We build die casting machines and sell them with the cell around them. Operators still spray the open die by hand between shots, so we want a six-axis robot that stands on the machine, sprays both die halves and blows them dry. It takes out no castings.

1. Volume: 50 a year. We have machine tools and a welding shop, and buy in what we can't make.
2. Payload: 165 kg at the wrist, including the spray equipment. The tool face is ISO 9409-1-125-6-M10, so that other tools fit.
3. Reach: the middle of the wrist gets at least 2.8 m from the robot's turning axis.
4. Speed: 100°/s on the three arm axes, and 170, 150 and 240°/s on the three wrist axes.
5. Mounting: the flat top of the fixed platen, 720 mm deep and 1,650 mm wide. It has eight M24 threads in two rows 422 mm apart, each row at 130 and 370 mm either side of the middle. The rear row is 90 mm from the rear edge. Overhang to the rear is allowed above the platen.
6. Mass: at most 2,700 kg with everything that stands on the platen.
7. Spraying: the die opens 1,150 mm. Both faces are sprayed at once with at least 7 l/min of release agent in all. The agent can be shut off for each half alone. Aim and amount can be changed for a new die without new parts.
8. Supplies: spray air at 4 bar (G1), release agent at 6 bar (G1/2), pilot air at 6 bar (G1/8), and 400 V three-phase through a separate cabinet, which isn't part of this order.
9. Environment: radiant heat, water and agent mist; IP65.
10. Rescue: a fitter can free a stopped arm one axis at a time, and not by accident.
11. Cost: a works cost of €60,000 without the cabinet.

---

**What the shoulder has to hold**

The worst static case is the arm stretched out level with 165 kg on it. The shoulder lies 720 mm ahead of the turning axis, the lower arm is 1,075 mm long, and the forearm is 1,280 mm long with a 225 mm offset. The wrist centre therefore reaches 720 + 1,075 + 1,300 = 3,095 mm.

At the tool face, 235 mm beyond the wrist centre, the payload alone loads the shoulder with 165 × 9.81 × 2.61 = 4,200 N m. With the arm's own weight I estimate 9,500 N m, still to be tested. At the base that becomes about 14 kN m.

**A spring instead of a bigger drive**

A 30 N m servo motor on a 192.75:1 cycloidal reducer gives 30 × 192.75 × 0.8 = 4,600 N m, less than half of what the shoulder needs. There are three ways out:

- A drive of twice the size costs more and adds mass at the shoulder.
- A counterweight on a 0.5 m lever, set to give the same help as a spring, weighs 5,840 / (9.81 × 0.5) = 1,200 kg. That breaks the mass limit.
- Two nested compression springs in a swinging casing do the same job. They weigh more than a bigger drive but far less than the counterweight, and I expect them to be the cheapest.

The springs pull on a crank 192 mm from the shoulder axis. With the arm upright they pull 20 kN, but only 14 mm from the axis, so they hardly turn it. With the arm level they pull 31.4 kN at 186 mm, which is 5,840 N m. The drive keeps about 3,660 N m there. Its worst case is about 4,400 N m, with the forearm folded over the back.

The elbow holds an estimated 3,850 N m and takes the same motor and reducer. Sharing one size serves the cost aim.

**Turning axis and platen**

Gravity puts no torque on the turning axis, only a downward load and a tilting moment, which the reducer's own bearings carry. The motor stands off centre and drives a hollow reducer through a 17:95 gear pair, so the harness can rise through an 88 mm sleeve. The total ratio is 209:1, and the reducer limits the torque to 4,900 N m.

The bracket is welded from S235: a 650 × 1,500 × 25 foot, six 100 mm square posts and a deck that overhangs to the rear on three gussets. With the arm pointing back, the front row of bolts lies 477 mm from the foot's rear edge. Each bolt then sees 14,000 / 0.477 / 4 = 7.3 kN, little for an M24, whose proof load in class 8.8 is about 210 kN. A separate sub-plate, held by six M20 screws and four clamps, carries the arm. Two set bolts bear on the base's rear feet.

**Keeping motors out of the heat**

Three motors at the wrist would be simpler to gear. They weigh 11.5 kg each, and 34.5 × 9.81 × 1.28 adds 430 N m to the elbow. That takes it from 3,850 to 4,280 of its 4,600 N m, and the cables would have to cross the wrist next to the die.

I put the motors above the elbow's axis. Three concentric 42CrMo4 shafts run through the forearm to the wrist reducers, and no motor cable passes the wrist. The price is a train of spur and mitre gears in 16MnCr5, and coupling between the axes that the controller must correct.

About 76 kg hangs on the last carrier, still to be weighed. If all of it sat at the head's middle, 1.152 m from the tilt axis, it would need 76 × 9.81 × 1.152 = 860 N m. J5 gives 930 and J4 gives 980. The head's middle lies 172 mm off the J6 axis, so J6 needs 130 N m of its 490.

**Iron behind, aluminium ahead**

The base, turret, cheek and lower arm are ductile iron. The elbow housing, forearm and wrist are A356, because every kilogram there loads the shoulder, and ahead of the elbow that drive too; iron would weigh 2.6 times as much.

The forearm tube is 140 mm outside and 116 mm inside. Full payload at the tool face, 1.22 m from the tube's root, bends it with 1,970 N m, or 14 MPa.

The cases of the three wrist reducers are held by M8 screws in this aluminium. At 30 kN a screw, plain threads 20 mm long would bear 82 MPa of shear, and the 14 mm that a 25 mm screw leaves at J4 would bear 117 MPa. If the threads strip, the wrist drops. So all 36 screws run in steel thread inserts 20 mm long, and J4 has 30 mm screws. The inserts are 9.6 mm outside, which brings the shear down to 82 × (8 × 20) / (9.6 × 18.5) = 74 MPa at J4, and to 70 MPa at J5 and J6. At J5 they sit 5.5 mm deep on 35 mm screws, because two of the holes leave only a 1.3 mm lip beside the cross shaft's seat.

All these pieces are sand cast and then milled. At 50 a year, metal moulds for pieces of this size would not pay back within the cost aim. Sand casting asks for cored rooms, machining allowance on the seats, and risers at heavy places such as the shoulder ring.

**A head that can be re-aimed**

A head drilled for one die would be lighter, but each new die would need another. Instead 42 nozzles stand in bought ball swivels on 12 manifolds. The head measures about 1,000 mm over its horns, which leaves 75 mm to each die face.

Air and agent run in separate galleries and meet only at a 0.6 mm jet under each nozzle. Of the 2 bar between agent and air, its check valve takes 0.5. So 0.283 mm² × 17.3 m/s × 0.6 passes 0.176 l/min, and 42 jets give 7.4 l/min before losses in needles, throttles and tubes. A throttle trims each manifold. One needle for each die half stops the agent, and the air goes on to blow the die dry.

The plates are milled 6061 with pockets, to spare the wrist. The manifolds are sawn from extrusion, and the horns are spun. The lance is 70 × 70 × 6 steel tube. The tool held sideways at 0.90 m bends it with 670 N m, about 24 MPa across its flats and 31 MPa across its corners.

**Cables, hoses and the connection box**

The harness is clamped on both sides of each of the three arm joints. It has a free arch at the shoulder and a hanging loop at the elbow. The hoses for air and agent belong to the machine, and the forearm has three threaded bosses for their clamps.

Sockets, encoder board and brake release board sit in a seam-welded box with a gasketed lid. To free an axis, one hand holds a spring-return key switch and the other presses that axis's button.

**Order of assembly and service**

- The turning axis is built upside down and then turned over onto the bracket.
- The shoulder drive and lower arm follow. The balancer's springs are closed in a caged press, because they store a dangerous load.
- The wrist is built on a bench and bolted to the forearm. Its shafts are turned onto their keys through the open motor seats, and the wrist motors go in after that.
- Grease plugs serve each gear room from outside.

**Check against the brief**

1. Volume: met; the main tooling is patterns for the castings and four extrusion dies for the manifolds.
2. Payload: to be tested. By estimate the drives hold 165 kg with its centre at the tool face, but with the forearm over the back the shoulder has torque for only 0.12 m more. The spray tool reaches further but is lighter. The tool face is as asked.
3. Reach: met, 3,095 mm.
4. Speed: met by the motors' top speeds, to be tested under full load. J4 is the tightest, with its motor at 3,850 of 4,000 rpm for 170°/s. J5 makes 150°/s and J6 240°/s.
5. Mounting: met; the foot is 650 × 1,500 mm with holes on the platen's pattern.
6. Mass: estimated at 2,300 kg, to be weighed.
7. Spraying: the gap, separate shut-off and adjustment of the amount are met. The range of aim isn't shown. Nor is the flow: 7.4 l/min leaves little for the losses, which have to be worked out, and the jets made larger if need be, before it is tested.
8. Supplies: met, with the threads asked for. The head has no valve for the spray air, so the machine must switch it, which the buyer has yet to confirm.
9. Environment: heat and IP65 are to be tested.
10. Rescue: the release itself is met, as long as the cabinet supplies the release buttons with 24 V. Each axis can be freed alone, and only by key and button together. But a freed elbow falls, and a freed shoulder can fall or, without a tool, be lifted by the springs, whose 5,840 N m then outweigh 9,500 − 4,200 = 5,300 N m. Every robot therefore needs a hoist sling and a ratchet strap, both for 2 t and not in the model yet, and the manual must have the sling and the strap down to the machine put round the forearm tube first. At 0.8 m from the elbow the sling carries 3,850 / 0.8 = 4.8 kN, a quarter of its rating, and the payload beyond it bends the tube with 165 × 9.81 × 0.72 = 1,170 N m, less than in work. A freed J4 or J5 lets the tool swing down with up to 860 N m, so the tool needs a second sling, also still to be added.
11. Cost: not costed; parts and work have to be added up against the €60,000 before release. The spring balancer, shared motors and reducers, and sand castings serve it.

Weak spots still open:

- The shoulder drive has only 200 N m in hand with the forearm over the back, and J5 only 70 N m with the spray tool held sideways, before any hoses. Arm, tool and hoses have to be weighed; if they are heavier than estimated, the shoulder needs a stronger motor, and J5 a lighter head or a shorter lance.
- The horns clear one another by less than 10 mm at the closest places as set, so re-aiming needs care. Almost 0.3 m from the ball that is only about 2°, so the free range has to be worked out, and the horns made narrower if it is too small.

Weak spots I don't accept:

- J1 has no fixed stop, only threads for a stop block. An arm that overruns could hit someone, so every robot needs the block and a stop on the turret to meet it, worked out for the loaded arm at full speed; they cost some turning range.
- The thread inserts at the wrist are untested. If they pull out, the wrist drops, so they have to be tested in a casting.

The model that follows still lacks the J1 stop. I won't release it until the stop is in, the inserts have passed their test and the open points above are settled.

design.py (build123d, millimetres) builds the pieces and their assembly, and ends with product, the parts list, where each made piece names the folder of its shop programs. Its other words: bodies: what moves as one, the first standing still; joins: how the copies of a body hold; joints: a tree, each at 0 in the pose drawn; stops: copies that meet at the end of a range; loops: pins that close a linkage; couples: gears, screws, belts and cables; springs: their two ends; cables: drawn only; order: each copy with the way it comes from, and how far; show: about six seconds of the product at work; stands: false if it is held, hung or bolted down; mounted: what a wall, door or bench holds; yearly: how many are made in a year; spec: the ratings, loads, sizes and flows of such a product; drives: what moves each axis; tools: tool points with their payload. Part 1 of 5:

FILE: design.py
"""Die spray robot: a six-axis shelf arm on a welded bracket, with a lance and a two-sided spray head."""

from collections import namedtuple
from functools import cache
from math import acos, atan2, cos, degrees, hypot, pi, radians, sin, sqrt, tan

from build123d import *


X, Y, Z = Vector(1, 0, 0), Vector(0, 1, 0), Vector(0, 0, 1)
WORLD, ADD, CUT, KEEP = Location(), Mode.ADD, Mode.SUBTRACT, Mode.INTERSECT

# ---------------------------------------------------------------- kinds of size

Drill = namedtuple("Drill", "at along d depth tap tap_depth pitch ream", defaults=(0, 0, 0, False))
Bore = namedtuple("Bore", "at along d depth fit", defaults=(False,))  # flat-bottomed; fit: H7, with a lead-in
Slot = namedtuple("Slot", "place long w depth")  # round-ended, along x; z points out of the metal
Bolts = namedtuple("Bolts", "d length grip places kind", defaults=("ISO4762",))  # grip: from the head to the thread
Round = namedtuple("Round", "outer inner grooves", defaults=((), ()))  # (diameter, z) outlines; circlip grooves (shaft, z)
Gear = namedtuple("Gear", "module teeth start end")
Mitre = namedtuple("Mitre", "module teeth face")
Key = namedtuple("Key", "w h length depth")
Ring = namedtuple("Ring", "bore d w")
BoreClip = namedtuple("BoreClip", "bore groove groove_w thick back lug lug_w hole gap")
Socket = namedtuple("Socket", "key bore start end relief relief_w")
Spherical = namedtuple("Spherical", "bore d w race ball")  # widths of the inner ring and of its race
Motor = namedtuple("Motor", "flange plate body length cap cap_h pilot circle screw shaft shaft_l key key_at tap sockets")
Reducer = namedtuple("Reducer", "out body flange front back pilot length hub hub_from bore o_ring")

PITCH = {3: 0.5, 4: 0.7, 5: 0.8, 6: 1, 8: 1.25, 10: 1.5, 12: 1.75, 16: 2, 20: 2.5}  # ISO 261
CLEARANCE = {3: 3.4, 4: 4.5, 5: 5.5, 6: 6.6, 8: 9, 10: 11, 12: 13.5, 16: 17.5, 20: 22}  # ISO 273
CAP_HEAD = {3: (5.5, 2.5), 4: (7, 3), 5: (8.5, 4), 6: (10, 5), 8: (13, 6), 10: (16, 8), 12: (18, 10), 16: (24, 14), 20: (30, 17)}  # ISO 4762: head, key
BUTTON_HEAD = {5: (9.5, 2.75, 3), 6: (10.5, 3.3, 4), 8: (14, 4.4, 5)}  # ISO 7380: head, height, key
HEX_HEAD = {16: (24, 10), 20: (30, 12.5)}  # ISO 4017: flats, height
# DIN 471, by shaft: groove, thickness, back, height and width of a lug, plier hole, gap, grams
CIRCLIP = {15: (14.3, 1, 2.2, 3.6, 3.4, 1.7, 3.3, 0.7), 20: (19, 1.2, 2.6, 4, 4, 2, 3.6, 1.3), 30: (28.6, 1.5, 3.5, 5, 4, 2, 4.2, 3.2), 35: (33, 1.5, 3.9, 5.6, 5, 2.5, 5, 4.1),
           40: (37.5, 1.75, 4.4, 6, 5, 2.5, 5.6, 6), 50: (47, 2, 5.1, 6.9, 5, 2.5, 6.3, 9.8), 65: (62, 2.5, 6.3, 7.8, 6, 3, 7, 18)}
BORE_CLIP = BoreClip(90, 93.5, 3.15, 3, 7.6, 8.6, 8, 3.5, 12)  # DIN 472
LEAD_IN, PRESS, SEAT, SLIP, BACKLASH, PRESSURE_ANGLE = 0.5, 0.08, 0.012, 0.04, 0.12, 20  # SEAT: how tight a bearing sits (k5, N6)
EDGE_BREAK = 0.4  # on the cut edges that a hand meets


def axis(frame, at, along, x=None):
    """A place in frame whose z points along."""
    return frame * Plane(at, x or (Y if abs(along.X) > 0.9 else X), along).location


def pointing(place, way=Z):
    return (place * Pos(way)).position - place.position


def circle(frame, d, count, z=0, start=0, step=None, down=False):
    """Places on a bolt circle; down turns them over."""
    return [frame * Rot(0, 0, start + k * (step or 360 / count)) * Pos(d / 2, 0, z) * Rot(180 * down, 0, 0) for k in range(count)]


def mouths(places, home, z=0):
    """Where each screw's line enters the piece that stands at home, and which way it runs."""
    local = [home.inverse() * place * Pos(0, 0, z) for place in places]
    return [(Vector(*(round(v, 4) for v in p.position)), Vector(*(round(v, 8) for v in pointing(p, -Z)))) for p in local]


def tap(at, along, d, depth, pitch=None, through=False):
    pitch = pitch or PITCH[d]
    depth += 2 * pitch * through
    return Drill(Vector(at), along, round((d - pitch) * 10) / 10, depth + 2 * pitch, d, depth, pitch)


def tapped(bolts, home, through=0):
    depth = through or bolts.length - bolts.grip + 2 * PITCH[bolts.d]
    return [tap(at, along, bolts.d, depth, through=bool(through)) for at, along in mouths(bolts.places, home, -bolts.grip)]


def cleared(bolts, home, above=0):
    return [Drill(at, along, CLEARANCE[bolts.d], bolts.grip + above + 1) for at, along in mouths(bolts.places, home, above)]


def cleared_from_behind(bolts, home):
    return [Drill(at, -along, CLEARANCE[bolts.d], bolts.grip + 1) for at, along in mouths(bolts.places, home, -bolts.grip)]


def sunk(bolts, home, depth):
    return [Bore(at, along, CAP_HEAD[bolts.d][0] + (2 if bolts.d > 8 else 1), depth) for at, along in mouths(bolts.places, home, depth)]


def dowelled(places, home, d, depth, over=False):
    return [Drill(at, -along if over else along, d, depth, ream=True) for at, along in mouths(places, home)]


def slotted(places, home, over=False, size=None):
    """Where a pilot or another dowel already centres the piece, a dowel only clocks it, between the H7 flanks of a slot that points at that centre."""
    return [Slot(home.inverse() * place * Rot(180 * over, 0, 0), *(size or DOWEL_SLOT)) for place in places]


def some(bolts, first, count):
    return bolts._replace(places=bolts.places[first:first + count])


def steps(z, *parts, inside=False, tips=0):
    """The outline of a stepped shaft or bore from z on, through (diameter, end), with its edges chamfered, but for a gear's tips."""
    out, way = [], 1 if inside else -1
    for k, (d, end) in enumerate(parts):
        first, last = (d > 12 and d != tips and (not 0 <= j < len(parts) or way * (parts[j][0] - d) > 2 * LEAD_IN) for j in (k - 1, k + 1))
        out += [(d + way * 2 * LEAD_IN, z), (d, z + LEAD_IN)] if first else [(d, z)]
        out += [(d, end - LEAD_IN), (d + way * 2 * LEAD_IN, end)] if last else [(d, end)]
        z = end
    return tuple(out)


def bored(z, *parts):
    return steps(z, *parts, inside=True)


def both_sides(half):
    """An outline that is symmetric about its first axis."""
    return [*half, *((p[0], -p[1], *p[2:]) for p in reversed(half))]


def oblong(u0, u1, v0, v1, r=0):
    return [(u0, v0, r), (u1, v0, r), (u1, v1, r), (u0, v1, r)]


def pad(u, v, w, h, r=0):
    return oblong(u - w / 2, u + w / 2, v - h / 2, v + h / 2, r)


def regular(flats, sides, r=0):
    reach = flats / 2 / cos(pi / sides)
    return [(reach * cos((2 * k + 1) * pi / sides), reach * sin((2 * k + 1) * pi / sides), r) for k in range(sides)]


def sector(start, end, inner, outer):
    """A lug between two radial faces."""
    return [(r * cos(radians(angle)), r * sin(radians(angle)), 2) for angle, r in ((start, inner), (start, outer), (end, outer), (end, inner))]


def on_flank(frame, a, b, reach, y):
    """A place on the side a to b of an outline in (x, z), reach from a; its z points to the left of that side."""
    start, way = Vector(a[0], y, a[1]), Vector(b[0] - a[0], 0, b[1] - a[1]).normalized()
    return axis(frame, start + way * reach, way.cross(Y), Y)


def meshed(driver, driver_teeth, driven, driven_teeth):
    """driven, turned until one of its gaps takes a tooth of driver. Every gear has a tooth on its x axis."""
    def toward(a, b):
        p = (a.inverse() * b * Pos(Z)).position
        return degrees(atan2(p.Y, p.X))
    past = toward(driver, driven) * driver_teeth / 360 % 1
    return driven * Rot(0, 0, toward(driven, driver) - (0.5 - past) * 360 / driven_teeth)


def mitre_head(gear, back):
    """The turned head of a mitre gear whose cone's tip is the origin: toe, tips, heel and back."""
    cone = gear.module * gear.teeth / sqrt(2)
    toe = 1 - gear.face / cone
    def spot(share, high):
        return round(share * (cone + high * gear.module) * sqrt(2), 2), round(share * (cone - high * gear.module) / sqrt(2), 2)
    return spot(toe, 1), spot(1, 1), (round(2 * (cone * sqrt(2) - back), 2), back)


# ---------------------------------------------------------------- links and pose

SHOULDER_OUT, SHOULDER_UP, LOWER_ARM, ELBOW_OFFSET, FOREARM_REACH, WRIST_REACH = 720, 600, 1075, 225, 1280, 235
ARM_LEAN, ELBOW_DROP, WRIST_DROP = 16.5, 32, 85.5
FLANGE_LEAN = ELBOW_DROP + WRIST_DROP - ARM_LEAN - 90
J1_RANGE, J2_FORWARD, J2_BACK, J3_DOWN, J3_UP, J4_RANGE, J5_RANGE, J6_RANGE = 180, 155, 55, 65, 185, 200, 125, 180
PLATE, POST_HIGH, SPACER_HIGH, TURRET_UP = 25, 300, 30, 265
DECK_TOP = 2 * PLATE + POST_HIGH
DECK = Pos(0, 0, DECK_TOP - PLATE)
SUB_PLATE = Pos(0, 0, DECK_TOP + SPACER_HIGH)
BASE = SUB_PLATE * Pos(0, 0, PLATE)
TURRET = BASE * Pos(0, 0, TURRET_UP)
SHOULDER = (-SHOULDER_OUT, SHOULDER_UP - TURRET_UP)  # x and z on the turret
ARM = BASE * Pos(-SHOULDER_OUT, 0, SHOULDER_UP) * Rot(0, ARM_LEAN, 0)
ELBOW = ARM * Pos(0, 0, LOWER_ARM) * Rot(0, -ELBOW_DROP, 0)
WRIST = ELBOW * Pos(-FOREARM_REACH, 0, ELBOW_OFFSET)
HAND = WRIST * Rot(0, 90 - WRIST_DROP, 0)
FLANGE = axis(HAND, (0, 0, -WRIST_REACH), -Z)

# ---------------------------------------------------------------- bought units (insides

KEY_5, KEY_6, LONG_KEY_6, KEY_10 = Key(5, 5, 14, 3), Key(6, 6, 16, 3.5), Key(6, 6, 20, 3.5), Key(10, 8, 50, 5)  # DIN 6885 A
MAIN_MOTOR = Motor(174, 18, 172, 218, 94, 30, 114.3, 200, 12, 35, 79, KEY_10, -45, 8, ((40, 41), (17, 150)))  # sockets for power and encoder: thread, height
WRIST_MOTOR = Motor(130, 16, 126, 215, 84, 30, 110, 145, 8, 19, 40, KEY_6, -22, 6, ((23, 35), (17, 75)))
MOTOR_PILOT, SOCKET_HIGH, PLUG_HIGH, PLUG_LONG, END_PLAY = 4, 8, 17, 30, 2  # END_PLAY: beyond the end of a shaft in its blind bore
J1_REDUCER = Reducer(380, 445, 520, 63, 85, 420, 95, 170, 20, 102, 250)
MAIN_REDUCER = Reducer(240, 270, 325, 75, 105, 270, 125, 60, 35, 0, 160)
J4_REDUCER = Reducer(184, 205, 245, 63, 83, 190, 93, 85, 20, 51, 160)
J5_REDUCER = Reducer(150, 170, 208, 55, 73, 170, 80, 66, 15, 38, 0)
J6_REDUCER = Reducer(160, 180, 222, 16, 34, 170, 55, 55, 15, 0, 0)
SPIGOT, CASE_BACK, O_CORD, O_GROOVE, LIP = 5, 8, 3, (4, 2.3), (5, 8)  # the output enters its link by SPIGOT; groove and lip seal: across, deep
MAIN_STACK = 175  # from a main reducer's output face to its motor's flange
B6004, B6907, B6913 = Ring(20, 42, 12), Ring(35, 55, 10), Ring(65, 90, 13)
HK1512, HK2520, HK4520, HK6020 = Ring(15, 21, 12), Ring(25, 32, 20), Ring(45, 52, 20), Ring(60, 68, 20)
GE40, GE50 = Spherical(40, 62, 28, 22, 53), Spherical(50, 75, 35, 28, 66)  # ISO 12240-1, series E
MAIN_SEAL, WRIST_SEAL, SLEEVE_SEAL, SEAL_DEEP = Ring(60, 80, 8), Ring(19, 35, 7), Ring(100, 120, 12), 18
OUTER_SEAL, MIDDLE_SEAL, INNER_SEAL = Ring(70, 85, 8), Ring(45, 52, 4), Ring(25, 32, 4)  # on the three shafts in the forearm
DOWEL, GREASE_PLUG, ZERO_PIN, BUFFER, BUFFER_STUD = (10, 20), (10, 8), (6, 7), (30, 10), (8, 10)  # diameter, length
DOWEL_SLOT = (13, DOWEL[0], 11)  # length, width, depth
EARTH_LUG, LUG_LONG = Ring(5.3, 10, 1), 15
THREAD_INSERT, INSERT_SUNK, J5_INSERT_SUNK = Ring(8, 9.6, 20), 0.5, 5.5  # at J5 they begin under the recess of the cross shaft's quill, which leaves a thin lip
BASE_RING, TURRET_RING, ARM_RING = Ring(47, 55, 20), Ring(40, 48, 20), Ring(34, 42, 20)  # harness clamps, as closed on 13, 10 and 8 leads
STUD_GAP, LONG_STUD_GAP, STUD_IN = 44, 65, 12  # from the middle of a harness clamp to its wall; how far its M8 stud goes in
MAIN_LEAD, WRIST_LEAD, ENCODER_LEAD, EARTH_LEAD = 16, 11, 7, 4
LEAD_SIZES = [[MAIN_LEAD] * 3 + [WRIST_LEAD] * 3, [ENCODER_LEAD] * 6]
# Radius and angle of each motor's power and encoder lead in the bundle: in the base, on the turret where those of J1 leave, and in the arm
BUNDLES = [[[*((9.6, 120 * k) for k in (1, 2, 0)), *((15.8, 60 + 120 * k) for k in range(3))], [(19.3, 120 * k + side) for side in (-28, 28) for k in (2, 1, 0)]],
           [[(28, 140), (4.7, 172), (11.7, 326), (14.2, 45), (14.2, 99), (14.2, 247)], [(24, 205), (16.2, 133), (16.2, 280), (16.2, 213), (16.2, 172), (16.2, 11)]],
           [[None, None, (8.7, 337), (11.2, 79), (4.8, 154), (11.2, 235)], [None, None, (13.2, 278), (13.2, 193), (13.2, 130), (13.2, 37)]]]
EARTH_SPOT = (21, 0)
VENT, VENT_NUT, WELD_STUD = (12, 10, 17, 7), (12, 15, 3), (5, 12)  # thread, its length, flats, height; thread, flats, height; thread, length
BONDED_SEALS = {3: Ring(3.6, 7.5, 1), 5: Ring(5.7, 10, 1)}


def motor_bolts(motor, places):
    return Bolts(motor.screw, 35 if motor.screw > 8 else 30, motor.plate, [p for at in places for p in circle(at, motor.circle, 4, motor.plate, 45)])


def motor_seat(motor, place, home, way, wall, seal=None):
    """The pilot of a motor, and the way for its gear through the wall."""
    (at, along), = mouths([place], home)
    return [Bore(at, along, motor.pilot, MOTOR_PILOT + 1, True), *([Bore(at, along, seal.d, SEAL_DEEP, True)] if seal else []), Bore(at, along, way, wall)]


def main_seat(place, home, wall):
    return motor_seat(MAIN_MOTOR, place, home, MAIN_SEAL.bore + 6, wall, MAIN_SEAL)


def case_seat(reducer, place, home):
    (at, along), = mouths([place], home, reducer.back)
    return Bore(at, -along, reducer.pilot, reducer.length - reducer.back + 2, True)


def output_seat(reducer, place, home):
    (at, along), = mouths([place], home, SPIGOT)
    return Bore(at, along, reducer.out, SPIGOT, True)


def tooling(along, depth, *spots):
    """Holes through which a casting is screwed to the machine's table."""
    return [Drill(Vector(at), along, 8, depth) for at in spots]


def grease_ways(places, home, wall):
    return [tap(at, along, GREASE_PLUG[0], GREASE_PLUG[1] + 2, 1)._replace(depth=wall) for at, along in mouths(places, home)]


def zero_mark(at, along):
    """One of the two reamed holes across a joint, whose gauge pins line up at its zero."""
    return Drill(Vector(at), along, *ZERO_PIN, ream=True)


def buffer_holes(places, home):
    return [tap(at, along, BUFFER_STUD[0], BUFFER_STUD[1] + 2) for at, along in mouths(places, home)]


def insert_holes(bolts, home, deep=INSERT_SUNK):
    """Tapped wider, for the steel inserts in which M8 screws run."""
    return [tap(at, along, THREAD_INSERT.d, deep + THREAD_INSERT.w + 1, PITCH[8]) for at, along in mouths(bolts.places, home, -bolts.grip)]


def stud_hole(clamp, home, gap=STUD_GAP, wall=0):
    """For a harness clamp: blind, or through the wall from behind."""
    (at, along), = mouths([clamp], home, -gap - wall)
    return tap(at, -along, 8, wall, through=True) if wall else tap(at, along, 8, STUD_IN + 2)


# ---------------------------------------------------------------- bracket

FOOT_PLAN, DECK_PLAN, SUB_PLAN = oblong(-555, 95, -750, 750, 3), oblong(-555, 745, -560, 560, 3), oblong(-382, 618, -450, 450, 3)
POST, POST_WALL, POST_R, POST_X, POST_Y = 100, 8, 10, (-382, 40), (-500, 0, 500)
REAR_GUSSET, SIDE_GUSSET, GUSSET = [(0, 0), (12, 0), (348, POST_HIGH), (0, POST_HIGH)], [(0, 0), (90, 0), (90, 10), (10, 100), (0, 100)], 12
PLATEN_HOLES = [Drill(Vector(x, y, PLATE), -Z, 26, PLATE + 1) for x in POST_X for y in (-370, -130, 130, 370)]  # M24, into the machine's platen
SPACER_AT = [(x, y) for x in (-304, 54, 412) for y in (-400, 400)]
SPACER = Round(steps(0, (60, SPACER_HIGH)), bored(0, (CLEARANCE[20], SPACER_HIGH)))
SUB_SCREWS = Bolts(20, 80, PLATE + SPACER_HIGH, [BASE * Pos(x, y) for x, y in SPACER_AT])
CLAMP_HIGH, CLAMP_THICK, CLAMP_ARM_THICK, CLAMP_REACH = 90, 70, 25, 100
CLAMP_BLOCK = [(-90, 0), (90, 0), (90, 22), (42, 22, 3), (42, CLAMP_HIGH), (-42, CLAMP_HIGH), (-42, 22, 3), (-90, 22)]
CLAMP_ARM = oblong(-35, 35, -30, 140, 4)
CLAMPS = [Pos(-182, -495, DECK_TOP), Pos(-182, 495, DECK_TOP) * Rot(0, 0, 180), *(Pos(662, y, DECK_TOP) * Rot(0, 0, 90) for y in (-385, 385))]
CLAMP_PAD_HIGH, CLAMP_PAD_FLOOR = 22, 16
CLAMP_PAD = Round(steps(0, (84, CLAMP_PAD_HIGH)), bored(0, (0, CLAMP_PAD_FLOOR), (20.5, CLAMP_PAD_HIGH)))
CLAMP_REST = Round(steps(0, (84, SPACER_HIGH)))  # under each pad, so that the clamp bears on solid metal
CLAMP_PADS = [at * Pos(0, CLAMP_REACH, SPACER_HIGH + PLATE) for at in CLAMPS]
CLAMP_BOLTS = Bolts(20, 50, 0, [at * Pos(0, 0, CLAMP_PAD_FLOOR + 50) for at in CLAMP_PADS], "ISO4017")
CLAMP_ARM_HOLES = [tap((0, CLAMP_REACH, CLAMP_ARM_THICK), -Z, 20, CLAMP_ARM_THICK, through=True)]
BASE_REAR, ADJUSTER, ADJUSTER_X, ADJUSTER_Y = 310, (35, 50, 40), 325, (-265, 265)
ADJUSTER_HOLES = [tap((ADJUSTER[0], 0, ADJUSTER[2] / 2), -X, 16, ADJUSTER[0], through=True)]
ADJUSTER_BOLTS = Bolts(16, 90, 0, [axis(BASE, (BASE_REAR + 90, y, ADJUSTER[2] / 2), X) for y in ADJUSTER_Y], "ISO4017")

# ---------------------------------------------------------------- base and connection box

BASE_HALF, BASE_HIGH, BASE_FOOT, BASE_LIFT, BASE_ROOF, NECK_TOP, NECK_ROOF = 300, 168, 43, 10, 20, 205, 170
BASE_PLAN = both_sides([(-346, 130, 20), (-182, BASE_HALF - 2, 8), (168, BASE_HALF - 2, 8), (232, 190, 8)])
BASE_ROOM = both_sides([(-328, 122, 20), (-175, 280, 20), (158, 280, 20), (214, 185, 20)])
BASE_FEET = [oblong(x0, x1, *sorted((side * 150, side * BASE_HALF)), 8) for x0, x1 in ((-350, -185), (164, BASE_REAR)) for side in (-1, 1)]
BASE_NECK = [(0, 150), (540, 150), (540, BASE_HIGH + 2), (456, BASE_HIGH + 4, 24), (452, NECK_TOP), (0, NECK_TOP)]
NECK_ROOM = [(0, 100), (410, 100), (410, NECK_ROOF, 12), (0, NECK_ROOF)]
SNOUT_END, SNOUT_HALF = 400, 197
SNOUT = [(215, 25), (SNOUT_END, 25), (SNOUT_END, 215), (302, 215, 6), (272, BASE_HIGH - 2, 10), (215, BASE_HIGH - 2)]
SNOUT_ROOM = [(190, 56), (SNOUT_END + 20, 56), (SNOUT_END + 20, 196), (310, 196, 10), (280, 146, 10), (190, 146)]
BASE_LUG, BASE_NOTCH = (-350, -294, -45, 45, 136, BASE_HIGH), (-50, 40, -310, -245, BASE_HIGH - 13, 190)
BASE_STEP, BASE_PAD_X, BASE_PAD_Z = oblong(-400, -284, BASE_HIGH - 10, 200, 3), -158, (78, 138)
J1 = BASE * Pos(0, 0, NECK_TOP - SPIGOT)
BASE_SCREWS = Bolts(20, 45, 22, [BASE * Pos(x, side * y, 22) for x, y in ((-322, 225), (-268, 272), (228, 272), (280, 240)) for side in (-1, 1)])
BASE_DOWEL_AT = (Vector(-322, -275), Vector(285, 282))
BASE_DOWELS = [axis(BASE, at, Z, BASE_DOWEL_AT[1] - BASE_DOWEL_AT[0]) for at in BASE_DOWEL_AT]
J1_OUT_SCREWS = Bolts(16, 50, 28, circle(J1, 320, 12, -28, 15, down=True))
J1_DOWEL = circle(J1, 320, 1)  # a dowel clocks each link on its reducer
J1_DRAIN, DRAIN_X, DRAIN_Z = -229, -112, 190  # old grease leaves through the reducer's carrier and the neck
BASE_PLUGS, CARRIER_DRAIN = [axis(BASE, (J1_DRAIN, 0, DRAIN_Z), -X)], Drill(Vector(DRAIN_X, 0, 0), Z, 12, J1_REDUCER.length)
SLEEVE_AT = BASE * Pos(0, 0, NECK_ROOF + 2)
SLEEVE = Round(steps(-8, (140, 0), (SLEEVE_SEAL.bore, 205)), bored(-8, (88, 205)))
SLEEVE_SCREWS = Bolts(6, 20, 8, circle(SLEEVE_AT, 122, 4, -8, 45, down=True))
BASE_BORES = [output_seat(J1_REDUCER, J1, BASE), Bore(Vector(0, 0, NECK_TOP), -Z, 100.1, NECK_TOP - NECK_ROOF), Bore(Vector(0, 0, NECK_ROOF), Z, 142, 2),
              *sunk(BASE_SCREWS, BASE, BASE_FOOT - BASE_SCREWS.grip), *sunk(J1_OUT_SCREWS, BASE, 2)]
SHEET, THICK_SHEET, STRIP_THICK = 2, 3, 3
BOX_X, BOX_HALF, BOX_Z = (305, 606), SNOUT_HALF + STRIP_THICK + SHEET, (20, 220)
BOX_TOP_NOTCH, BOX_SIDE_NOTCH = (90, 180), (35, 54)
COVER_STRIP, STRIP_PITCH = (40, 100), 61  # rubber between the cover and the snout's raw sides
COVER_STRIPS = [axis(BASE, (376, side * SNOUT_HALF, 102.5), Y * side) for side in (-1, 1)]
BOX_SCREWS = Bolts(8, 16, STRIP_THICK + SHEET, [at * Pos(0, k * STRIP_PITCH / 2, STRIP_THICK + SHEET) for at in COVER_STRIPS for k in (-1, 1)], "ISO7380")
# The cover is a splash guard. Under it, tray, wall, sides and rim are seam-welded to a tight box, which a lid shuts on a gasket
TRAY_HALF, TRAY_FRONT, TRAY_TOP, BOX_ROOM_HALF = 195, SNOUT_END + THICK_SHEET, 203, 168
RIM_THICK, RIM_WIDE, GASKET, GASKET_SQUEEZE = 5, 18, 2, 0.4
RIM_AT = BASE * Pos(0, 0, TRAY_TOP)
LID_AT = RIM_AT * Pos(0, 0, RIM_THICK + GASKET - GASKET_SQUEEZE)
LID_PLAN = oblong(SNOUT_END, BOX_X[1], -BOX_ROOM_HALF - 8, BOX_ROOM_HALF + 8, 3)
RIM_WINDOW = oblong(SNOUT_END + RIM_WIDE, BOX_X[1] - RIM_WIDE, RIM_WIDE - SHEET - BOX_ROOM_HALF, BOX_ROOM_HALF + SHEET - RIM_WIDE, 6)
LID_SPOTS = [*((x, y) for x in (410, 596) for y in (-160, -80, 0, 80, 160)), *((503, y) for y in (-160, 160))]
LID_SCREWS = Bolts(5, 10, THICK_SHEET + GASKET - GASKET_SQUEEZE, [LID_AT * Pos(x, y, THICK_SHEET) for x, y in LID_SPOTS], "ISO7380")
TRAY_SCREWS, DRIVER_WAY = Bolts(8, 16, THICK_SHEET, [axis(BASE, (TRAY_FRONT, y, z), X) for y in (-185, 185) for z in (44, 180)]), 12  # outside the sealed room
GLAND_Y, GLAND_Z, GLAND = -50, 100, (75, 81, 14, 30)  # thread, flats, length of thread and of body
GLAND_BORE, GLAND_INSERT, GLAND_SPREAD = 58, (63, 4, 26), 1.2  # the leads fan out through the insert, with webs of 2.6 and more
GLAND_AT = axis(BASE, (SNOUT_END, GLAND_Y, GLAND_Z), -X, Z)
KEY_SWITCH = (22, 30, 14, 46)  # IEC 60947-5-1 panel hole; bezel, its height, depth behind the panel
HOOD_HALF, HOOD_TOP, HOOD_SLOPE, HOOD_LONG, HOOD_TAB = 100, 138, 36, 140, 26
HOOD = BASE * Pos(BOX_X[1], 0, HOOD_TOP)
HOOD_STUDS = [axis(HOOD, (0, y, 16), X) for y in (-86, 86)]  # welded on; two nuts outside free the hood for plugging
HOOD_HOLES = [Drill(*mouth, CLEARANCE[WELD_STUD[0]], SHEET + 1) for mouth in mouths(HOOD_STUDS, HOOD, SHEET)]
RECESS_X, RECESS_Z = 540, 116  # room for the angled plugs, whose leads leave to either side, ahead of the hood's cheeks
PANEL_SOCKETS, PANEL_THREADS, PANEL_DEEP = [axis(BASE, (RECESS_X, y, 63), X, Z) for y in (-50, 50)], (63, 40), 16  # power and signal
KEY_SWITCH_AT = axis(BASE, (BOX_X[1], -118, 164), X, Z)  # held against its spring, it feeds the brake release buttons
BOARD, BOARD_THICK, BOARD_HOLES, STANDOFF, STANDOFF_FLATS = (150, 70), 1.6, [(x, y) for x in (-69, 69) for y in (-29, 29)], 10, 5.5
ENCODER_BOARD = axis(BASE, (470, 74, BOX_Z[0] + SHEET + STANDOFF), Z, Y)
BRAKE_BOARD = axis(BASE, (BOX_X[1] - SHEET - STANDOFF - BOARD_THICK, 0, 157), X, Y)
BUTTONS, BUTTON_HOLE, BUTTON_HIGH, BUTTON_GAP = [(-50 + 20 * k, 18) for k in range(6)], 12, 5, 0.3
BOOTS = [BRAKE_BOARD * Pos(x, y, BOARD_THICK + STANDOFF + SHEET) for x, y in BUTTONS]
STANDOFFS = [*(ENCODER_BOARD * Pos(x, y, -STANDOFF) for x, y in BOARD_HOLES), *(BRAKE_BOARD * Pos(x, y, BOARD_THICK + STANDOFF) * Rot(180, 0, 0) for x, y in BOARD_HOLES)]
BOARD_SCREWS = Bolts(3, 6, BOARD_THICK, [at * Pos(0, 0, STANDOFF + BOARD_THICK) for at in STANDOFFS])
# Each screw that passes the skin of the sealed room has a bonded seal under its head
STANDOFF_SCREWS = Bolts(3, 8, SHEET + BONDED_SEALS[3].w, [at * Pos(0, 0, -SHEET - BONDED_SEALS[3].w) * Rot(180, 0, 0) for at in STANDOFFS])
BATTERY_AT, BATTERY = BASE * Pos(562, 118, RECESS_Z + SHEET), (58, 64, 18)
BATTERY_SCREWS = Bolts(5, 12, SHEET + BONDED_SEALS[5].w, [BATTERY_AT * Pos(0, y, -SHEET - BONDED_SEALS[5].w) * Rot(180, 0, 0) for y in (-22, 22)], "ISO7380")
EARTH_STUD = axis(BASE, (BOX_X[1] - SHEET, -150, 170), -X, -Z)  # welded on inside
BOX_VENT = axis(BASE, (440, -130, BOX_Z[0]), -Z)  # in the floor; it lets condensate dry out
BASE_EARTH_SCREW = Bolts(5, 8, EARTH_LUG.w, [axis(BASE, (172, -150, BASE_HIGH - BASE_ROOF - 4 - EARTH_LUG.w), -Z)], "ISO7380")
BASE_CLAMP = BASE * Pos(300, GLAND_Y, GLAND_Z)
BASE_HOLES = [*cleared(BASE_SCREWS, BASE), *cleared(J1_OUT_SCREWS, BASE), *tapped(SLEEVE_SCREWS, BASE), *tapped(BOX_SCREWS, BASE), *tapped(TRAY_SCREWS, BASE),
              *tapped(BASE_EARTH_SCREW, BASE), stud_hole(BASE_CLAMP, BASE, wall=SNOUT_ROOM[0][1] - SNOUT[0][1]),
              zero_mark((BASE_LUG[0], 0, 158), X), *grease_ways(BASE_PLUGS, BASE, DRAIN_X - J1_DRAIN), Drill(Vector(DRAIN_X, 0, NECK_TOP - SPIGOT), -Z, 8, 12),
              *(tap((-320, y, BASE_LUG[5]), -Z, 12, 18) for y in (-24, 24)),  # for a stop block that limits J1 to the cell's sector
              *dowelled(BASE_DOWELS, BASE, DOWEL[0], BASE_FOOT + 1, True), *(tap((BASE_PAD_X, side * (BASE_HALF + 6), z), Y * -side, 12, 14) for side in (-1, 1) for z in BASE_PAD_Z)]
DECK_HOLES = tapped(SUB_SCREWS, DECK, PLATE)
SUB_HOLES = [*cleared(SUB_SCREWS._replace(grip=PLATE), SUB_PLATE), *tapped(BASE_SCREWS, SUB_PLATE, PLATE), *dowelled(BASE_DOWELS[:1], SUB_PLATE, DOWEL[0], 11)]
BASE_SLOTS, SUB_SLOTS = slotted(J1_DOWEL, BASE), slotted(BASE_DOWELS[1:], SUB_PLATE)

# ---------------------------------------------------------------- turret

FLOOR_Z, WALL_Y, BEAM_Y, CHEEK_Y, TRUNNION = (87, 110), (17, 57), 140, (-447, -417), (172, 475)
TURNTABLE = [(0, 0), (564, 0), (564, 38, 4), (450, 38, 8), (450, FLOOR_Z[0] + 3), (0, FLOOR_Z[0] + 3)]
GEAR_ROOM = [(0, 0), (408, 0), (408, FLOOR_Z[0], 6), (0, FLOOR_Z[0])]
FLOOR_PLAN = [(226, CHEEK_Y[1]), (226, 150, 30), (186, 288, 8), (-200, 288, 8), (-335, 160, 40), (-802, 152, 10), (-802, -20, 10), (-520, -30, 60),
              (-258, -80, 20), (-258, -320, 20), (-325, -352, 10), (-325, CHEEK_Y[1])]
FLOOR_EDGE = (-325, 226, CHEEK_Y[1], -375, 78, FLOOR_Z[1])
REAR_WALL = [(223, 100), (223, 230, 40), (288, 328, 30), (288, 535, 38), (85, 535, 8), (74, 524, 8), (-150, 524), (-150, 100)]
CABLE_ARCH = oblong(-56, 56, 95, 200, 14)
BEAM = [(-140, 100), (-140, 525), (-305, 525, 8), (-331, 500, 12), (-715, 500), (-860, 250), (-816, 150, 30), (-800, 100)]
BEAM_ROOM = [(-158, 116, 12), (-158, 482, 12), (-625, 482, 6), (-548, 400, 140), (-548, 268, 140), (-640, 175, 40), (-802, 175, 10), (-786, 116, 12)]
BEAM_WINDOW, BEAM_HATCH = oblong(-300, -175, 130, 260, 25), oblong(-525, -415, 44, 112, 20)  # core prints and cable ways
BUTTRESS, BUTTRESS_Z = [(-140, 120), (-140, 272, 6), (-162, 272, 10), (-320, 178, 10), (-336, 120)], (190, 524)
BUTTRESS_ROOM = [(-158, 100), (-158, 250, 8), (-304, 165, 10), (-304, 100)]
J2_CABLE_WAY, BUTTRESS_WINDOW = oblong(80, 122, 235, 345, 14), oblong(135, 205, 235, 410, 20)
CROSS_RIB, WALL_CAP = (-166, -142, 130, 268, 100, 200), (-145, 58, 40, 64, 484, 523)
BEAM_NOSE, MOTOR_WELL, WELL_FLAT, WELL_BOSS, SKIRT_Y = 344, 304, 148, 16, -88
SHOULDER_HUB = [(420, SKIRT_Y), (450, SKIRT_Y, 3), (450, 30, 12), (0, 30), (0, 5), (336, 5), (342, 8), (420, 8, 8)]
TURRET_LUGS = [[(110, 185), (150, 255, 5), (203, 222, 90), (243, 168, 5), (182, 118)], [(108, -187), (146, -264, 4), (200, -222, 4), (150, -156)]]
BACK_STOP = sector(55, 73.7, 215, 292)  # the buffers of J2 and J3 meet their stops half a degree beyond the controller's range
LUG_ROOMS = [[(114, 166), (166, 222, 8), (214, 176, 8), (160, 120)], [(106, -168), (150, -234, 6), (176, -215, 6), (128, -152)]]
NEAR_RIBS, FAR_RIBS, FRONT_RIBS, RIB = (-126, -63, 0, 63, 126), (-128, 128), (0, 75), 14
NEAR_RIB, FAR_RIB = [(-170, 36), (-246, 36), (-385, 82), (-385, 90), (-170, 90)], [(170, 36), (246, 36), (280, 90), (170, 90)]
FRONT_RIB = [(-200, 36), (-268, 36), (-335, 90), (-200, 90)]
FORK_PADS, FORK_PAD, FORK_PITCH, FORK_PAD_Z = (-148, 134), (86, 32), 25, 100  # for the lifting brackets
WALL_PAD, ACCESSORY_PAD, ACCESSORY_PITCH = (258, 476), (48, 90), 50
FLOOR_BOSS, BEAM_FOOT = (-17, 17, 258, 291, 98, 122), (-562, 110)
CENTRE_TEETH, J1_PINION_TEETH = Gear(3, 95, 0, 30), Gear(3, 17, -180, -146)
J1_CENTRES, PEDESTAL, PEDESTAL_TOP, PEDESTAL_PLATE = CENTRE_TEETH.module * (CENTRE_TEETH.teeth + J1_PINION_TEETH.teeth) / 2, 106, 227, 20
J1_MOTOR = axis(TURRET, (0, J1_CENTRES, PEDESTAL_TOP), Z, -X)
J1_INPUT = Round(steps(J1_REDUCER.hub_from, (J1_REDUCER.hub, 118)), bored(J1_REDUCER.hub_from, (110, 118)))
CENTRE_GEAR_AT = J1 * Pos(0, 0, 114)
CENTRE_GEAR = Round(steps(0, (291, 30), tips=291), bored(0, (J1_REDUCER.hub, 4), (110, 18), (240, 30)))
CENTRE_SCREWS = Bolts(8, 30, 14, circle(CENTRE_GEAR_AT, 142, 6, 18))
J1_ROTOR = meshed(CENTRE_GEAR_AT, CENTRE_TEETH.teeth, J1_MOTOR, J1_PINION_TEETH.teeth)
J1_PINION = Round(steps(-180, (57, -146), (42, -120), (MAIN_SEAL.bore, -6), tips=57), bored(-180, (15, -99), (9, -MAIN_MOTOR.shaft_l), (MAIN_MOTOR.shaft, -6)))
J1_PINION_SCREW = Bolts(8, 35, 20, [J1_ROTOR * Pos(0, 0, -99) * Rot(180, 0, 0)])
# The pinion runs in a needle bearing next to its teeth, which takes their 3 kN off the motor's shaft
J1_WAY, J1_BEARING_SEAT = (72, 98), Bore(Vector(0, J1_CENTRES, PEDESTAL_TOP), -Z, HK6020.d - 2 * SEAT, 118, True)
J1_CASE_SCREWS = Bolts(12, 25, 9, circle(J1, 486, 20, J1_REDUCER.back - 9, 9, down=True))
J2 = axis(TURRET, (SHOULDER[0], -100, SHOULDER[1]), Y)
J2_OUT, J2_MOTOR = J2 * Rot(0, 0, ARM_LEAN), J2 * Pos(0, 0, MAIN_STACK)
J3 = axis(ELBOW, (0, -200, 0), Y, -Z)
J3_OUT, J3_MOTOR = axis(ARM, (0, -200, LOWER_ARM), Y), J3 * Pos(0, 0, MAIN_STACK)
MAIN_MOTORS = [J1_MOTOR, J2_MOTOR, J3_MOTOR]
MAIN_INPUT = Round(steps(MAIN_REDUCER.hub_from, (MAIN_REDUCER.hub, MAIN_STACK - 6)), bored(MAIN_REDUCER.hub_from, (0, MAIN_STACK - MAIN_MOTOR.shaft_l - END_PLAY), (MAIN_MOTOR.shaft, MAIN_STACK - 6)))
MAIN_MOTOR_SCREWS = motor_bolts(MAIN_MOTOR, MAIN_MOTORS)
MAIN_CASE_SCREWS = Bolts(12, 50, 30, [p for at in (J2, J3) for p in circle(at, 298, 16, MAIN_REDUCER.front, 11.25, down=True)])
MAIN_OUT_SCREWS = Bolts(16, 50, 26, [p for at in (J2_OUT, J3_OUT) for p in circle(at, 200, 12, -26, 15, down=True)])
MAIN_DOWELS = [p for at in (J2_OUT, J3_OUT) for p in circle(at, 200, 1)]
BALANCER_Y, TRUNNION_HALF, TRUNNION_BOSS, PIN_HEAD, TRUNNION_D, ROD_PIN_D = -200, 215, 46, (110, 8), 50, 40
CHEEK = [(-327, 78), (-327, 125, 20), (-270, 362, 25), (94, 538, 20), (236, 538, 45), (236, 78)]
CHEEK_STEP, CHEEK_PADS = [(88, 534, 4), (88, 390, 75), (234, 390, 4), (234, 534, 44)], [(-94, 292), (125, 292)]
CHEEK_FEET, CHEEK_FOOT_Z = (-282, 188), 94
CHEEK_SCREWS = Bolts(12, 45, 22, [axis(TURRET, (x + k * FORK_PITCH, CHEEK_Y[1] - 22, CHEEK_FOOT_Z), -Y) for x in CHEEK_FEET for k in (-1, 0, 1)])
CHEEK_DOWELS = [axis(TURRET, (x, CHEEK_Y[1], CHEEK_FOOT_Z), -Y) for x in (-215, 95)]
TRUNNIONS = [axis(TURRET, (TRUNNION[0], BALANCER_Y + side * (TRUNNION_HALF + TRUNNION_BOSS), TRUNNION[1]), Y * side, Z) for side in (-1, 1)]
TRUNNION_PIN = Round(steps(-82, (TRUNNION_D - SLIP, 0), PIN_HEAD))
PIN_SCREW, PIN_DOG = (10, 25), (7, 5)  # the dog stands in a hole of the pin, which can neither turn nor walk out
TRUNNION_LOCKS = [axis(TURRET, (TRUNNION[0], BALANCER_Y + side * (TRUNNION_HALF + 22), TRUNNION[1] + TRUNNION_D / 2 + PIN_SCREW[1]), Z) for side in (-1, 1)]
MAIN_PLUG_AT = 112  # each gear room has one plug to fill it and one to vent it
TURRET_PLUGS = [*(TURRET * Pos(150, y, FLOOR_Z[1]) for y in (-90, 100)), *(J2_MOTOR * Pos(0, side * MAIN_PLUG_AT, -WELL_BOSS) for side in (-1, 1))]
TURRET_CLAMP = TURRET * Pos(-100, -21, 175) * Rot(0, 0, 5)
BEAM_TOP, HARNESS_Y = BEAM[3][1], 78
BEAM_CLAMP = TURRET * Pos(-650, HARNESS_Y, BEAM_TOP + STUD_GAP)


def lock_hole(place, home, above):
    (at, along), = mouths([place], home, above)
    return tap(at, along, PIN_SCREW[0], above + PIN_SCREW[1], through=True)


def dog_hole(lock, pin):
    (at, along), = mouths([lock], pin, -PIN_SCREW[1])
    return Drill(at, along, PIN_DOG[0] + 0.1, PIN_DOG[1] + 1)


TRUNNION_PIN_HOLES = [dog_hole(TRUNNION_LOCKS[0], TRUNNIONS[0])]
TURRET_BORES = [Bore(Vector(), Z, J1_REDUCER.flange + 4, 20), case_seat(J1_REDUCER, J1, TURRET), case_seat(MAIN_REDUCER, J2, TURRET),
                Bore(Vector(0, 0, FLOOR_Z[0]), Z, SLEEVE_SEAL.d, SLEEVE_SEAL.w + 2, True), Bore(Vector(0, 0, FLOOR_Z[0]), Z, 104, 24),
                *motor_seat(MAIN_MOTOR, J1_MOTOR, TURRET, *J1_WAY, MAIN_SEAL), J1_BEARING_SEAT, *main_seat(J2_MOTOR, TURRET, 52),
                Bore(Vector(TRUNNION[0], BALANCER_Y + TRUNNION_HALF + TRUNNION_BOSS, TRUNNION[1]), -Y, TRUNNION_D, TRUNNION_BOSS + 4, True)]
FLOOR_TOOLING = tooling(-Z, 24, *((x, y, FLOOR_Z[1]) for x, y in ((-190, -340), (208, -340), (180, 235), (-215, 262), (-470, -15))))
WALL_TOOLING = tooling(-Y, 41, (200, WALL_Y[1], 170)) + tooling(-Y, 109, (-568, 24, 576))
TURRET_HOLES = [*FLOOR_TOOLING, *WALL_TOOLING, *tapped(J1_CASE_SCREWS, TURRET, 18), *tapped(some(MAIN_CASE_SCREWS, 0, 16), TURRET), *tapped(some(MAIN_MOTOR_SCREWS, 0, 4), TURRET, PEDESTAL_PLATE),
                *tapped(some(MAIN_MOTOR_SCREWS, 4, 4), TURRET), *tapped(CHEEK_SCREWS, TURRET), *dowelled(CHEEK_DOWELS, TURRET, DOWEL[0], 10),
                lock_hole(TRUNNION_LOCKS[1], TURRET, 10), *grease_ways(TURRET_PLUGS[:2], TURRET, 25), *grease_ways(TURRET_PLUGS[2:], TURRET, 50 - WELL_BOSS), stud_hole(TURRET_CLAMP, TURRET, LONG_STUD_GAP),
                stud_hole(BEAM_CLAMP, TURRET), zero_mark((-TURNTABLE[1][0] / 2, 0, 17), X), zero_mark((SHOULDER[0] - SHOULDER_HUB[1][0] / 2, -74, SHOULDER[1]), X),
                *(tap((x + k * FORK_PITCH, 294, FORK_PAD_Z), -Y, 12, 20) for x in FORK_PADS for k in (-1, 0, 1)),
                *(tap((WALL_PAD[0], WALL_Y[1] + 8, WALL_PAD[1] + k * ACCESSORY_PITCH / 2), -Y, 12, 48, through=True) for k in (-1, 1))]
CHEEK_BORES = [Bore(Vector(TRUNNION[0], BALANCER_Y - TRUNNION_HALF - TRUNNION_BOSS, TRUNNION[1]), Y, TRUNNION_D, TRUNNION_BOSS + 0.5, True), *sunk(CHEEK_SCREWS, TURRET, 16)]
CHEEK_HOLES = [*cleared(CHEEK_SCREWS, TURRET), *dowelled(CHEEK_DOWELS[:1], TURRET, DOWEL[0], 11, True), lock_hole(TRUNNION_LOCKS[0], TURRET, 13),
               *(tap((x, CHEEK_Y[0] - 10, z + k * ACCESSORY_PITCH / 2), Y, 12, 40, through=True) for x, z in CHEEK_PADS for k in (-1, 1))]
CHEEK_SLOTS = slotted(CHEEK_DOWELS[1:], TURRET, True)

# ---------------------------------------------------------------- lower arm

CRANK, CRANK_BOSS, FORK_Y, ARM_IN, ARM_STEP, ARM_OUT = (188, 41), 116, (-231, -169), -95, -195, -325
ARM_OUTLINE = [(-188, -55, 10), (-195, 373, 900), (-192, 915, 500), (-156, 1095), (150, 1030), (132, 985), (46, 820, 420), (48, 285, 130), (150, 60), (0, -55)]
ARM_FLANK = [(ARM_IN - 2, -80), (ARM_IN - 2, 320), (ARM_STEP - 2, 720), (ARM_STEP - 2, 1120), (-310, 1120), (-310, 935), (ARM_OUT, 912), (ARM_OUT, 376), (-292, 130), (-225, -80)]
ARM_ROOM = [(-178, 150, 15), (-179, 890, 300), (-158, 1015, 6), (-75, 915, 120), (75, 915, 8), (33, 790, 300), (33, 215, 30), (-95, 185, 120)]
ARM_ROOM_FLANK = [(ARM_IN - 18, 140), (ARM_IN - 18, 318, 50), (ARM_STEP - 17, 718, 50), (ARM_STEP - 17, 1020), (-294, 1020), (-294, 928), (ARM_OUT + 17, 906), (ARM_OUT + 17, 378, 50), (-276, 140)]
ARM_WINDOWS = [oblong(-148, 4, 420, 620, 40), oblong(-148, 4, 670, 856, 40)]
ARM_PORTS = [oblong(-175, -80, 254, 324, 22), oblong(-112, -10, 785, 858, 24)]
GROMMET_THICK, GROMMET_RIM, GROMMETS = 12, 8, [axis(ARM, (0, y - 4, 0), -Y) for y in (ARM_IN, ARM_STEP)]  # they line the ports
ARM_CLAMPS = [axis(ARM, (-134, y, z), X, Z.rotate(Axis.X, 9)) for y, z in ((-214, 446), (-254, 700))]
ARM_SCOOP = [(60, 470), (-12, 400, 150), (-16, 232), (100, 200)]
ARM_TROUGH, TROUGH_DEEP = [(-52, 190), (-76, 292, 6), (-170, 262, 6), (-122, 160)], 5  # it leads from the hub to the shoulder port
SHOULDER_DISC = [(0, ARM_IN), (430, ARM_IN, 4), (430, -135, 14), (344, -142, 10), (344, -165, 3), (326, -165, 3), (322, -150), (0, -150)]
HUB_ARCH, ELBOW_HUB, ELBOW_FACE, HUB_POCKET = 326, 320, -315, 232
FORK_CHEEK = [(5, 290, 10), (47, 285, 10), (92, 212, 80), (236, 72), (150, 4), (112, 120, 100), (8, 168)]
ARM_LUG = [(-188, 150), (-246, 195, 4), (-207, 236, 4), (-160, 180)]
J2_BUFFERS = [on_flank(ARM, *ARM_LUG[:2], 24, -64), on_flank(ARM, *ARM_LUG[2:], 49, -64)]
ELBOW_STOPS, ELBOW_STOP_Y = [sector(213.6, 227, 200, 221), sector(275, 287.2, 200, 226)], -152
ARCH_BOSS, ARCH_BOSS_Y = (-175, -34), -258
SHOULDER_FACE, HUB_RELIEF = -150, 1  # the shoulder's cover seats on the floor of its pocket alone, and its rim clears the raw casting
HUB_POCKETS_DEEP = (6, 6.3)  # the elbow's cover seats on its rim alone, and its floor clears the screw's boss
HUB_COVERS = [axis(ARM, (0, SHOULDER_FACE, 0), -Y, Z), axis(ARM, (0, ELBOW_FACE, LOWER_ARM), -Y, Z)]
HUB_COVER = Round(steps(-6, (HUB_POCKET - 0.2, 0), (286, 15))[:-2] + ((286, 10), (276, 15)), bored(-6, (0, 6), (192, 15)))
HUB_SCREW_AT, HUB_WASHER = 58, Ring(13, 24, 2.5)
HUB_SCREWS = Bolts(12, 30, 12 + HUB_WASHER.w, [at * Pos(HUB_SCREW_AT, 0, 6 + HUB_WASHER.w) for at in HUB_COVERS])
HUB_COVER_HOLES = cleared(some(HUB_SCREWS, 0, 1), HUB_COVERS[0], -HUB_WASHER.w)
SIDE_COVER, SIDE_COVER_THICK = [(-190, 379, 4), (-188, 908, 4), (84, 908, 4), (42, 815, 340), (43, 379, 4)], 3
SIDE_COVER_AT, WASHER = axis(ARM, (0, ARM_OUT, 0), -Y), Ring(8.4, 24, 2)
SIDE_SCREWS = Bolts(8, 20, 5, [SIDE_COVER_AT * Pos(x, z, 5) for x, z in ((-168, 398), (22, 398), (-168, 645), (22, 645), (-152, 878), (42, 878))], "ISO7380")
FORK_OUT, FORK_BOSS = -292, (100, 175)
ROD_PIN_AT = axis(ARM, (CRANK[0], FORK_OUT - 10, CRANK[1]), -Y)
ROD_PIN = Round(steps(-180, (ROD_PIN_D - SLIP, 0), PIN_HEAD))
ROD_PIN_LOCK = axis(ARM, (CRANK[0] + ROD_PIN_D / 2 + PIN_SCREW[1], -265, CRANK[1]), X)
ROD_PIN_HOLES = [dog_hole(ROD_PIN_LOCK, ROD_PIN_AT)]
ARM_BORES = [output_seat(MAIN_REDUCER, J2_OUT, ARM), output_seat(MAIN_REDUCER, J3_OUT, ARM), *(Bore(at, along, HUB_POCKET, deep) for (at, along), deep in zip(mouths(HUB_COVERS, ARM), HUB_POCKETS_DEEP)),
             Bore(Vector(0, ARM_OUT, LOWER_ARM), Y, ELBOW_HUB - 4, ELBOW_FACE - ARM_OUT), *sunk(some(MAIN_OUT_SCREWS, 0, 12), ARM, 18), *sunk(some(MAIN_OUT_SCREWS, 12, 12), ARM, 2)]
ARM_TOOLING = tooling(Y, 106, (-212, -150, 200)) + tooling(Y, 20, (-130, ARM_STEP - 18, 820), (-15, ARM_STEP - 18, 750))

ARM_HOLES = [*ARM_TOOLING, tap((FORK_BOSS[0], FORK_OUT - 14, FORK_BOSS[1]), Y, 10, 16), *cleared(MAIN_OUT_SCREWS, ARM), *tapped(HUB_SCREWS, ARM), *tapped(SIDE_SCREWS, ARM, 17),
             lock_hole(ROD_PIN_LOCK, ARM, 13), *(stud_hole(at, ARM, wall=16.5) for at in ARM_CLAMPS), tap((ARCH_BOSS[0], ARCH_BOSS_Y, ARCH_BOSS[1]), Y, 10, 16), *buffer_holes(J2_BUFFERS, ARM),
             zero_mark((-SHOULDER_DISC[1][0] / 2, -109, 0), X), zero_mark((ELBOW_HUB / 2, -209, LOWER_ARM), -X)]
ARM_SLOTS = slotted(MAIN_DOWELS, ARM)
FORK_BORES = [Bore(Vector(CRANK[0], face, CRANK[1]), way, ROD_PIN_D, abs(face - end) + 0.5, True) for face, way, end in zip((FORK_OUT - 10, ARM_IN), (Y, -Y), FORK_Y)]

# ---------------------------------------------------------------- balancer; z runs from the trunnions to the rear

PIVOT = (TURRET * Pos(TRUNNION[0], BALANCER_Y, TRUNNION[1])).position
CRANK_PIN = (ARM * Pos(CRANK[0], BALANCER_Y, CRANK[1])).position
BALANCER = axis(WORLD, PIVOT, (PIVOT - CRANK_PIN).normalized(), Y)
EYE_AT = BALANCER * Pos(0, 0, -(PIVOT - CRANK_PIN).length)
CASING_D, CASING_FRONT, CASING_REAR, NOSE_FRONT, NOSE_FLOOR = 380, -520, 425, -612, -588
CASING = [(0, CASING_FRONT), (CASING_D, CASING_FRONT), (CASING_D, CASING_REAR, 38), (0, CASING_REAR)]
CASING_ROOM = [(0, CASING_FRONT), (318, CASING_FRONT), (318, -485, 8), (360, -450, 20), (360, CASING_REAR - 16, 26), (0, CASING_REAR - 16)]
CASING_DIMPLES, CASING_BOSS = (-405, 238), (104, 162, TRUNNION_HALF - 3)
CASING_COLLAR = [(0, CASING_FRONT), (416, CASING_FRONT), (416, CASING_FRONT + 8), (CASING_D - 4, CASING_FRONT + 40), (0, CASING_FRONT + 40)]  # the nose's corners run out into the round
# The balancer hangs on three sealed spherical bearings, which follow the cheek as it gives; the eye's bearing floats along its pin
TRUNNION_FACES, TRUNNION_SUNK = [axis(BALANCER, (side * CASING_BOSS[2], 0, 0), X * side) for side in (-1, 1)], 15
TRUNNION_BEARINGS, EYE_BEARING = [at * Pos(0, 0, -TRUNNION_SUNK) for at in TRUNNION_FACES], axis(EYE_AT, (0, 0, 0), X)
# The outer spring is wound right-handed and the inner one left-handed. Together: 52 N/mm, 20 kN with the arm upright and 39 kN at full stroke.
# They are coiled hot and preset; pressed solid the outer one bears 740 MPa and the inner one 615, and at full stroke 90 and 96 are left between their coils (EN 13906-1)
OUTER_SPRING, INNER_SPRING, SPRING_FREE = (310, 30, 13), (234, 24, 16), (1420, 1130)  # outside, wire, active coils; free lengths
OUTER_PILOT, INNER_PILOT, PILOT_HIGH = *(outside - 2 * wire - 4 for outside, wire, _ in (OUTER_SPRING, INNER_SPRING)), 12
NOSE_SCREWS = Bolts(12, 45, 25, circle(BALANCER, 350, 8, CASING_FRONT - 25, 22.5, down=True))
NOSE_HUB = 120
NOSE_ROOM = [(NOSE_HUB, -400), (NOSE_HUB, NOSE_FLOOR + PILOT_HIGH, 8), (INNER_PILOT, NOSE_FLOOR + PILOT_HIGH, 2), (INNER_PILOT, NOSE_FLOOR), (316, NOSE_FLOOR, 2), (316, -400)]
NOSE_BEVEL = 20  # on its upper edge, where the lower arm passes at the back end of J2
GUIDE_END, ROD_D, NOSE_SPIGOT = -518, 50, Bore(Vector(0, 0, CASING_FRONT + 6), -Z, 326 - SLIP, 6)
ROD_BUSH, ROD_WIPER, WIPER_SUNK = Ring(ROD_D + 0.06, 60, 70), Ring(ROD_D - SLIP, 60, 7), 8
# A tube, pressed into the nose, reaches back inside the springs and holds two bushes 395 apart. Plate and springs press on the rear one with 1.9 kN, 0.5 MPa
GUIDE_FRONT, GUIDE_D, GUIDE_LONG = -600, 80, 465
GUIDE_AT = BALANCER * Pos(0, 0, GUIDE_FRONT)
GUIDE_TUBE = Round(steps(0, (GUIDE_D + PRESS, GUIDE_END - GUIDE_FRONT + END_PLAY), (82, GUIDE_LONG)),
                   bored(0, (ROD_BUSH.d - 2 * SEAT, ROD_BUSH.w), (56, GUIDE_LONG - ROD_BUSH.w), (ROD_BUSH.d - 2 * SEAT, GUIDE_LONG)))
CAP_AT, CAP_D, CAP_THICK = BALANCER * Pos(0, 0, CASING_REAR), 170, 3  # over the opening for the spring jig
CAP_SCREWS = Bolts(8, 16, CAP_THICK, circle(CAP_AT, 144, 4, CAP_THICK, 45), "ISO7380")
CAP_VENT = CAP_AT * Pos(0, 0, CAP_THICK)  # the casing breathes only through this membrane, at the end away from the die
CASING_BORES = [*(Bore(at, along, *size) for at, along in mouths(TRUNNION_FACES, BALANCER) for size in ((GE50.d - SEAT, TRUNNION_SUNK + GE50.race / 2, True), (66, 38))),
                Bore(Vector(0, 0, CASING_FRONT), Z, NOSE_SPIGOT.d + SLIP, NOSE_SPIGOT.depth + 1, True)]
CASING_HOLES = [*tapped(NOSE_SCREWS, BALANCER), *tapped(CAP_SCREWS, BALANCER, 16)]
NOSE_BORES = [Bore(Z * NOSE_FRONT, Z, ROD_WIPER.d - 2 * SEAT, WIPER_SUNK, True), Bore(Z * NOSE_FRONT, Z, ROD_D + 4, GUIDE_FRONT - NOSE_FRONT + 0.5), Bore(Z * GUIDE_END, -Z, GUIDE_D, GUIDE_END - GUIDE_FRONT, True),
              *sunk(NOSE_SCREWS, BALANCER, CASING_FRONT - NOSE_FRONT - NOSE_SCREWS.grip)]
NOSE_TOOLING = tooling(Z, NOSE_FLOOR - NOSE_FRONT + 1, *((0, y, NOSE_FRONT) for y in (-121, 121)))
NOSE_PLUGS = [axis(BALANCER, hole.at, -Z) for hole in NOSE_TOOLING]  # the springs are greased by the upper one, and the lower one drains the casing
NOSE_HOLES = [*grease_ways(NOSE_PLUGS, BALANCER, NOSE_TOOLING[0].depth), *cleared(NOSE_SCREWS, BALANCER)]
EYE_D, EYE_WIDE, EYE_LONG, EYE_LOCK_Z, ROD_THREAD, ROD_PITCH, ROD_LONG, ROD_STUD, ROD_TAIL, ROD_NUT_THREAD = 104, 52, 92, 70, 36, 3, 920, 38, 84, 46
EYE_OUTLINE = [(-EYE_D / 2, EYE_LONG, 6), (-EYE_D / 2, -EYE_D / 2, 50), (EYE_D / 2, -EYE_D / 2, 50), (EYE_D / 2, EYE_LONG, 6)]
EYE_LOCK = axis(EYE_AT, (0, ROD_THREAD / 2 + PIN_SCREW[1], EYE_LOCK_Z), Y)  # it keeps the rod from unscrewing
EYE_BORES = [Bore(Vector(EYE_WIDE / 2, 0, 0), -X, GE40.d - SEAT, (EYE_WIDE + GE40.race) / 2, True), Bore(Vector(EYE_WIDE / 2, 0, 0), -X, 56, EYE_WIDE + 0.5)]
EYE_HOLES = [tap((0, 0, EYE_LONG), -Z, ROD_THREAD, ROD_STUD + 5, ROD_PITCH), tap((0, EYE_D / 2, EYE_LOCK_Z), -Y, PIN_SCREW[0], 37, through=True)]
ROD_AT = EYE_AT * Pos(0, 0, EYE_LONG)
ROD = Round(steps(-ROD_STUD, (ROD_THREAD, -6), (31, 0), (ROD_D - SLIP, ROD_LONG), (ROD_THREAD, ROD_LONG + ROD_TAIL)))
SPRING_PLATE_AT = ROD_AT * Pos(0, 0, ROD_LONG + 2 * PILOT_HIGH)
SPRING_PLATE = Round(steps(-2 * PILOT_HIGH, (INNER_PILOT, -PILOT_HIGH), (OUTER_PILOT, 0), (298, 22)), bored(-2 * PILOT_HIGH, (37, 22)))
SPRING_AT, SPRING_SEATS = BALANCER * Pos(0, 0, NOSE_FLOOR), [SPRING_PLATE_AT, SPRING_PLATE_AT * Pos(0, 0, -PILOT_HIGH)]
SPRING_FITTED = [round((seat.position - SPRING_AT.position).length, 2) for seat in SPRING_SEATS]
